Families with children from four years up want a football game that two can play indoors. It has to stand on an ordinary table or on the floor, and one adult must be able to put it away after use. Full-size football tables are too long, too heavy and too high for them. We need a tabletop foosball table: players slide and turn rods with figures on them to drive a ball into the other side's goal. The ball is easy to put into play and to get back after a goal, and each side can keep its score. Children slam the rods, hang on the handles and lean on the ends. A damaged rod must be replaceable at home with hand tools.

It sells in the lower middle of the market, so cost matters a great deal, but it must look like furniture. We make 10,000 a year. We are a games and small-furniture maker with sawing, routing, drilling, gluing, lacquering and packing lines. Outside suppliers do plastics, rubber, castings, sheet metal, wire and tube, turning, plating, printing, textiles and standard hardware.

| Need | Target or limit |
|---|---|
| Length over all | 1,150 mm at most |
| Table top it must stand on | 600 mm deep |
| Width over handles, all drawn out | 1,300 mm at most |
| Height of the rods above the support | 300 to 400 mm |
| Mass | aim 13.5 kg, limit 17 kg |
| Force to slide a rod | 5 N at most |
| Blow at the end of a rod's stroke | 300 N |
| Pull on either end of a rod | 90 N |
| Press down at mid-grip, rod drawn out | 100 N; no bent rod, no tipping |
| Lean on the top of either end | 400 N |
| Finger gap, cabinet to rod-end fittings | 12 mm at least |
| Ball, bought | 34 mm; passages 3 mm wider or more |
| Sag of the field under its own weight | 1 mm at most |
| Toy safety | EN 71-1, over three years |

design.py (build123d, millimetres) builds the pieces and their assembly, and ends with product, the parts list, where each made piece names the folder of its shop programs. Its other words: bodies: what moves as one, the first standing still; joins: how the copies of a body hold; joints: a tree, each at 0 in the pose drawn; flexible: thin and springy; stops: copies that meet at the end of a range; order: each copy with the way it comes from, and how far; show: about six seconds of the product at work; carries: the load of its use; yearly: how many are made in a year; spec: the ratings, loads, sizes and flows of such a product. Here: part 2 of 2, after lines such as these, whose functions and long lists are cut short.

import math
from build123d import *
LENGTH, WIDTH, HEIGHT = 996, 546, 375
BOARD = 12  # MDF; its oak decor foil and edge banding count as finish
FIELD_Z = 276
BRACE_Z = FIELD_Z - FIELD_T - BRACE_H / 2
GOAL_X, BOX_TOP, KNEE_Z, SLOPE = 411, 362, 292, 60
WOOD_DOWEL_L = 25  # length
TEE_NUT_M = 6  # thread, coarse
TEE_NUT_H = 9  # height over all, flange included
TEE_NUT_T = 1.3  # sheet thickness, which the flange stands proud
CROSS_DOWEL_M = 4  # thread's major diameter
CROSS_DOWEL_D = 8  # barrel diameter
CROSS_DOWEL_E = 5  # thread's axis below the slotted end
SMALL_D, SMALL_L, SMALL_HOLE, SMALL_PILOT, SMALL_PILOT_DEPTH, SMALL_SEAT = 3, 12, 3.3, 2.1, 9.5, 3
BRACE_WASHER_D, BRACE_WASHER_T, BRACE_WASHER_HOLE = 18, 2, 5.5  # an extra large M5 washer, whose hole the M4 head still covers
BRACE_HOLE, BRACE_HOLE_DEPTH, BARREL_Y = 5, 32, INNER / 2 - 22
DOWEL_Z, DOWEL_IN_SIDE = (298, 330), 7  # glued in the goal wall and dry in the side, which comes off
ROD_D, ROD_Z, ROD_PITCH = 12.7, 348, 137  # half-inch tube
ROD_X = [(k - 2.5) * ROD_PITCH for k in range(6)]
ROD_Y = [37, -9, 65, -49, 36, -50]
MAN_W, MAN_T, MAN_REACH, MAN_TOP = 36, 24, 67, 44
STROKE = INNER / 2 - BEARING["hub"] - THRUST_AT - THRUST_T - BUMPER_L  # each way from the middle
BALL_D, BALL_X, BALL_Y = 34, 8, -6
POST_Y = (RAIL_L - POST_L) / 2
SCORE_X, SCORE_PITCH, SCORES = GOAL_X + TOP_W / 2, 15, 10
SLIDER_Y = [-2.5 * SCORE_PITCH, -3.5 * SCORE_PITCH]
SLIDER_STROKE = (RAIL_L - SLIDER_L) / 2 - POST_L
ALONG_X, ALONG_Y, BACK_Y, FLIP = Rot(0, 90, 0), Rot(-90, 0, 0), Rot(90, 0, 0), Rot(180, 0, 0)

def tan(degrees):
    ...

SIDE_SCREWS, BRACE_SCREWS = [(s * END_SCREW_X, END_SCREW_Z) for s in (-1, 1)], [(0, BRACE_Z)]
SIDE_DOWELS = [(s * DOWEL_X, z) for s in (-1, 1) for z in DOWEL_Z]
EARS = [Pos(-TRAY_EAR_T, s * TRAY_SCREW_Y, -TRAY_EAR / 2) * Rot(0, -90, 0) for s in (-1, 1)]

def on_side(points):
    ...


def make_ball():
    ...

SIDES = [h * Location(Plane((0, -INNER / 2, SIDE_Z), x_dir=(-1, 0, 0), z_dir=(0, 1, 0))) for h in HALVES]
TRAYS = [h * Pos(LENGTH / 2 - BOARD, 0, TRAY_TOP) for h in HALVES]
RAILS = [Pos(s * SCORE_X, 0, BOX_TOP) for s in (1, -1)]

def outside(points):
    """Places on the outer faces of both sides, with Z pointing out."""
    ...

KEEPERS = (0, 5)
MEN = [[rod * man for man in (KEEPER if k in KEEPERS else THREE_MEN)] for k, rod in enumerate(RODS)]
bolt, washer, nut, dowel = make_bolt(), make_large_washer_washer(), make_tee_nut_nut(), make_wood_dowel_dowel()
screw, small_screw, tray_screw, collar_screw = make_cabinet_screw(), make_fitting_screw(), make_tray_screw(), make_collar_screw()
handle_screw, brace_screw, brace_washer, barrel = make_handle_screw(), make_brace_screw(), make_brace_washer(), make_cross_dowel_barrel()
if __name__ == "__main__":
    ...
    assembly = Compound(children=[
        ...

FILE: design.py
        *[at * Pos(0, 0, BRACE_WASHER_T) * brace_screw for at in outside(BRACE_SCREWS)],  # Brace screw
        *[at * brace_washer for at in outside(BRACE_SCREWS)],  # Brace washer

        *[Pos(CROSS_DOWEL_E, s * BARREL_Y, BRACE_Z) * ALONG_X * Rot(0, 0, 90) * barrel for s in (-1, 1)],  # Cross dowel
        *[at * ear * tray_screw for at in TRAYS for ear in EARS],  # Tray screw
        *[at * Pos(0, s * POST_Y, SMALL_SEAT) * small_screw for at in RAILS for s in (-1, 1)],  # Fitting screw
        *[at * Pos(*p, WOOD_DOWEL_L / 2 - DOWEL_IN_SIDE) * dowel for at in SIDES for p in on_side(SIDE_DOWELS)],  # Dowel
        Pos(BALL_X, BALL_Y, FIELD_Z + BALL_D / 2) * make_ball(),  # Ball-1
    ])

# ---------------------------------------------------------------- joins, joints and order of assembly

X, Y, Z = Vector(1, 0, 0), Vector(0, 1, 0), Vector(0, 0, 1)
DECOR, BLACK, BLUE, RED = "#9a866e oak", "#18181a plastic", "#1478d2 plastic", "#d21e28 plastic"
TUBE = "structural steel S355"


def copies(name, group=0, each=1):
    """The copies of a piece that belong to one side, end, leg or rod."""
    return [f"{name}-{group * each + n + 1}" for n in range(each)]


def put(names, way=None, travel=40):
    return {"put": names, "from": list(way), "travel": travel} if way else {"put": names}


def made(name, material, finish, **more):
    return {name: {"folder": name.lower().replace(" ", "_"), "material": material, "finish": finish, **more}}


def join(firsts, seconds, how):
    joins.extend([a, b, how] for a in firsts for b in seconds)


def pair(firsts, seconds, how):
    joins.extend([a, b, how] for a, b in zip(firsts, seconds))


joins, order, bodies, joints, stops = [], [], {"cabinet": []}, [], []

for k, out in enumerate((-Y, Y)):  # the sides, with their bearings and serving rings
    sleeves = copies("Bearing sleeve", k, 6) + copies("Serving sleeve", k)
    rings = copies("Bearing ring", k, 6) + copies("Serving ring", k)
    pair(rings, sleeves, "snap")
    join(sleeves[:-1] + rings[:-1], copies("Side panel", k), "press")
    order.append({"group": f"side {k + 1}", "steps": [put(copies("Side panel", k)), put(sleeves, -out), put(rings, out)]})

for k, out in enumerate((X, -X)):  # the end boxes
    goal, lid, ramp, end = (copies(name, k) for name in ("Goal wall", "Top board", "Sloping board", "End wall"))
    cheeks, nuts, across = copies("Cheek", k, 2) + copies("Cheek", 2 + k, 2), copies("Tee nut", 8 + k, 2), Z.cross(out)
    join(cheeks, goal + lid + ramp + end, "glue")
    join(lid, goal + ramp, "glue")
    join(ramp, end, "glue")
    join(copies("Pocket rim", k), end, "snap")
    pair(nuts, cheeks, "press")
    dowels = copies("Dowel", k, 2), copies("Dowel", 3 - k, 2)
    join(dowels[0] + dowels[1], goal, "glue")
    order.append({"group": f"end box {k + 1}", "steps": [
        put(end), put(copies("Pocket rim", k), out), put(copies("Ball tray", k), -out, 80), put(copies("Tray screw", k, 2), -out, 80),
        put(cheeks, -out, 80), put(nuts[:1], across, 20), put(nuts[1:], -across, 20), put(goal, -out), put(ramp, out + Z), put(lid, Z),
        put(dowels[0], -Y), put(dowels[1], Y)]})

for k in range(4):  # the legs
    boards = copies("Bolted leg board", k, 2) + copies("Plain leg board", k, 2)
    faces = [(-Y).rotate(Axis.Z, 90 * (k + n)) for n in range(4)]
    blocks, nuts = copies("Leg block", k, 2), [copies("Tee nut", 2 * k + n, 2) for n in range(2)]
    pair(boards, boards[1:] + boards[:1], "glue")
    join(blocks, boards, "glue")
    join(copies("Foot", k), boards, "clamp")  # it grips as its rubber is stretched over the leg
    join(nuts[0], boards[:1], "press")
    join(nuts[1], boards[1:2], "press")
    order.append({"group": f"leg {k + 1}", "steps": [
        put(boards[:1]), put(nuts[0], -faces[0], 20), put(boards[1:2], faces[1]), put(nuts[1], -faces[1], 12), put(blocks, faces[2], 70),
        put(boards[2:3], faces[2]), put(boards[3:], faces[3]), put(copies("Foot", k), -Z, 80)]})

for k in range(6):  # the rods; ahead is the way that the figures face, and tip the way to the cap
    name, ahead, tip = f"rod {k + 1}", (X, -X)[k % 2], (Y, -Y)[k % 2]
    first, team = sum(len(row) for row in MEN[k % 2:k:2]), ("Blue", "Red")[k % 2]
    men = [f"{team} figure-{first + n + 1}" for n in range(len(MEN[k]))]
    numbers = [sum(len(row) for row in MEN[:k]) + n for n in range(len(men))]
    cores, pins = [f"Figure core-{n + 1}" for n in numbers], [pin for n in numbers for pin in copies("Spring pin", n, 2)]
    tube, collars, screws = copies("Rod", k - 1), [], []
    if k in KEEPERS:
        tube, collars, screws = (copies(piece, KEEPERS.index(k), n) for piece, n in (("Keeper rod", 1), ("Keeper collar", 2), ("Collar screw", 2)))
    washers, bumpers, ends = copies("Thrust washer", k, 2), copies("Bumper", k, 2), copies("Handle", k) + copies("End cap", k)
    bodies[name] = tube + pins + cores + men + collars + screws + washers + bumpers + ends + copies("Handle screw", k)
    join(cores + men, tube, "overmould")
    pair(men, cores, "overmould")
    join(pins + bumpers + ends[1:], tube, "press")  # the handle slides on, and its screw holds it
    order.append({"group": name, "steps": [
        put(tube), put(pins, ahead), put(cores, ahead), put(men, ahead),
        *[put([one], way, 380) for stack in (collars, washers, bumpers) for one, way in zip(stack, (-tip, tip))],
        *[put([screw], ahead) for screw in screws]]})
    joints.append({"name": name, "type": "turn-slide", "on": "cabinet", "moves": name, "at": [ROD_X[k], 0, ROD_Z], "axis": Y,
                   "range": [-STROKE - ROD_Y[k], STROKE - ROD_Y[k]]})
    stops += [{"joint": f"{name}.slide", "at": -STROKE - ROD_Y[k], "between": [bumpers[k % 2], f"Bearing sleeve-{6 - k}"]},
              {"joint": f"{name}.slide", "at": STROKE - ROD_Y[k], "between": [bumpers[1 - k % 2], f"Bearing sleeve-{7 + k}"]}]

for k, y in enumerate(SLIDER_Y):  # the scorers
    name, both = f"score {k + 1}", copies("Score slider", k) + copies("Score rail", k)
    bodies[name] = both[:1]
    joints.append({"name": name, "type": "slide", "on": "cabinet", "moves": name, "at": RAILS[k].position, "axis": Y,
                   "range": [-SLIDER_STROKE - y, SLIDER_STROKE - y], "holds_by": both})
    stops += [{"joint": name, "at": s * SLIDER_STROKE - y, "between": both} for s in (-1, 1)]


def fasten(bolts, way):
    return [put([f"Washer-{n}" for n in bolts], way), put([f"Bolt-{n}" for n in bolts], way)]


# A rod with its figures is the spare part: its handle unscrews, its cap pulls off, and either side unbolts from its dry dowels.
order += [
    {"group": "field", "steps": [put(["Playfield-1"]), put(["@end box 1"], X), put(["@end box 2"], -X)]},
    {"group": "brace", "steps": [put(["Brace-1"]), put(copies("Cross dowel", 0, 2), X)]},
    put(["@side 1"]), put(["@field"], Y), *fasten((3, 6), -Y), put(["@brace"], -Z, 120),
    put(["Brace washer-1"], -Y), put(copies("Cabinet screw", 0, 2) + ["Brace screw-1"], -Y, 60),
    *[put([f"@rod {k + 1}"], Y, 800) for k in range(6)],
    put(["@side 2"], Y, 320), *fasten((9, 12), Y), put(["Brace washer-2"], Y), put(copies("Cabinet screw", 1, 2) + ["Brace screw-2"], Y, 60),
    put([f"@leg {k + 1}" for k in range(4)], -Z, 120),
    *fasten((1, 2, 4, 5), -Y), *fasten((7, 8, 10, 11), Y), *fasten(range(13, 17), X), *fasten(range(17, 21), -X),
    # The handles slide on by hand and are screwed; the caps are then pushed on against them.
    *[put(copies("Handle", 0, 6)[k::2], way, 100) for k, way in enumerate((-Y, Y))], put(copies("Handle screw", 0, 6), -Z),
    *[put(copies("End cap", 0, 6)[k::2], way, 100) for k, way in enumerate((Y, -Y))],
    put(copies("Score rail", 0, 2), Z), put(copies("Fitting screw", 0, 4), Z), put(copies("Score slider", 0, 2), Z),
    put(["Ball-1"], Z, 120)]

# The ball lies free and rolls anywhere on the field; a shot runs through the goal to the sloping board, and drops into the tray.
BALL_RUN = LENGTH / 2 - (BOARD + BALL_D / 2) / math.sin(math.radians(SLOPE)) - (FIELD_Z + BALL_D / 2 - KNEE_Z) / tan(SLOPE)
bodies["ball"] = ["Ball-1"]
joints.append({"name": "ball", "type": "slide", "on": "cabinet", "moves": "ball", "at": [BALL_X, BALL_Y, FIELD_Z + BALL_D / 2], "axis": X,
               "range": [-BALL_RUN - BALL_X, BALL_RUN - BALL_X], "loose": True, "after": {"rod 2.slide": 60}})

product = {
    "name": "Tabletop football table",
    "yearly": 10000,
    "pieces": {
        **made("Side panel", "MDF", DECOR), **made("Goal wall", "MDF", DECOR), **made("Top board", "MDF", DECOR),
        **made("Sloping board", "MDF", DECOR), **made("End wall", "MDF", DECOR), **made("Cheek", "MDF", DECOR),
        **made("Playfield", "MDF", "#4a7a60 plastic"), **made("Brace", "pine", "pine"),
        **made("Bolted leg board", "MDF", DECOR), **made("Plain leg board", "MDF", DECOR), **made("Leg block", "MDF", "MDF"),
        **made("Foot", "rubber", "black rubber"),
        **made("Bearing sleeve", "acetal (POM)", BLACK), **made("Bearing ring", "acetal (POM)", BLACK),
        **made("Serving sleeve", "PP", BLACK), **made("Serving ring", "PP", BLACK),

        **made("Pocket rim", "PP", BLACK), **made("Ball tray", "PP", BLACK),
        **made("Score rail", "ABS", BLACK), **made("Score slider", "ABS", BLACK, flexible=True),
        **made("Rod", TUBE, "chrome"), **made("Keeper rod", TUBE, "chrome"),
        **made("Figure core", "ABS", "white plastic"), **made("Blue figure", "ABS", BLUE, folder="figure"), **made("Red figure", "ABS", RED, folder="figure"),
        **made("Keeper collar", "acetal (POM)", BLACK), **made("Thrust washer", "acetal (POM)", BLACK), **made("Bumper", "rubber", "black rubber"),
        **made("Handle", "PP", BLACK), **made("End cap", "TPE", "#222326 plastic"),
        "Spring pin": {"bought": "slotted spring pin ISO 8752 3 x 20, heavy duty, 6.32 kN", "material": "spring steel",
                       "finish": "oiled spring steel", "grams": 0.66, "flexible": True},
        "Handle screw": {"bought": "ISO7045 M4x20", "finish": "blackened steel"},
        "Collar screw": {"bought": "ISO7045 M4x20", "finish": "zinc steel"},
        "Bolt": {"bought": "ISO7380 M6x25", "finish": "blackened steel"},
        "Washer": {"bought": "large or penny washer ISO7093 M6, 18 x 1.6, black zinc", "material": "mild steel", "finish": "blackened steel", "grams": 2.8},

        "Tee nut": {"bought": "tee nut M6 x 9, four prongs, steel", "material": "mild steel", "finish": "zinc steel", "grams": 3.8,
                    "threads": [{"male": False, "d": TEE_NUT_M, "pitch": 1, "from": [0, 0, TEE_NUT_T - TEE_NUT_H], "to": [0, 0, TEE_NUT_T]}]},
        "Cross dowel": {"bought": "cross dowel barrel nut M4, 8 x 10, slotted, steel", "material": "mild steel S235", "finish": "zinc steel", "grams": 3.3,
                        "threads": [{"male": False, "d": CROSS_DOWEL_M, "pitch": 0.7, "from": [-CROSS_DOWEL_D / 2, 0, -CROSS_DOWEL_E],
                                     "to": [CROSS_DOWEL_D / 2, 0, -CROSS_DOWEL_E]}]},
        "Brace screw": {"bought": "ISO7045 M4x40", "finish": "blackened steel"},
        "Brace washer": {"bought": "extra large washer M5, 18 x 2, hole 5.5, black zinc", "material": "mild steel", "finish": "blackened steel", "grams": 3.6},
        "Tray screw": {"bought": "TAPPING 2.9x13", "finish": "blackened steel"},
        "Cabinet screw": {"bought": "WOOD 4x40", "finish": "blackened steel"},
        "Fitting screw": {"bought": "WOOD 3x12", "finish": "blackened steel"},
        "Dowel": {"bought": "wood dowel 6 x 25, beech, fluted", "material": "beech", "finish": "beech", "grams": 0.47},
        "Ball": {"bought": "table football ball 34 mm", "material": "ABS", "finish": "white plastic", "grams": 20},
    },
    "bodies": bodies, "joins": joins, "joints": joints, "stops": stops, "order": order,
    "carries": [{"on": copies("Top board", 0, 2), "newtons": 400}],
    "spec": {"size": [LENGTH + 10, None, ROD_Z + MAN_TOP], "grams": 13500,
             "loads": [{"joint": "rod 4.slide", "newtons": 300}, {"on": "Handle-3", "newtons": 90, "way": -Y}, {"on": "End cap-3", "newtons": 90, "way": Y},
                       {"on": "Handle-3", "newtons": 100, "way": -Z}]},
    "show": [
        {"move": {"rod 1.slide": -100, "rod 2.slide": -65, "rod 3.slide": -130, "rod 4.slide": -25, "rod 5.slide": -110, "rod 6.slide": 110}, "seconds": 1.2},
        {"move": {"rod 1.slide": 30, "rod 2.slide": 60, "rod 3.slide": 0, "rod 4.slide": BALL_Y - ROD_Y[3], "rod 5.slide": 30, "rod 6.slide": 0,
                  "rod 4.turn": -60}, "seconds": 1.3},
        {"move": {"rod 4.turn": 38}, "seconds": 0.3, "steady": True},
        {"move": {"rod 4.turn": 100, "ball": -BALL_RUN - BALL_X}, "seconds": 0.9, "steady": True},
        {"move": {"rod 4.turn": 360, "rod 2.turn": 360, "rod 6.turn": 360, "score 1": -SCORE_PITCH}, "seconds": 1.5},
        {"move": {"rod 2.slide": 0, "rod 4.slide": 0, "rod 5.slide": 0, "rod 3.turn": -45, "rod 5.turn": -45}, "seconds": 1}],
}
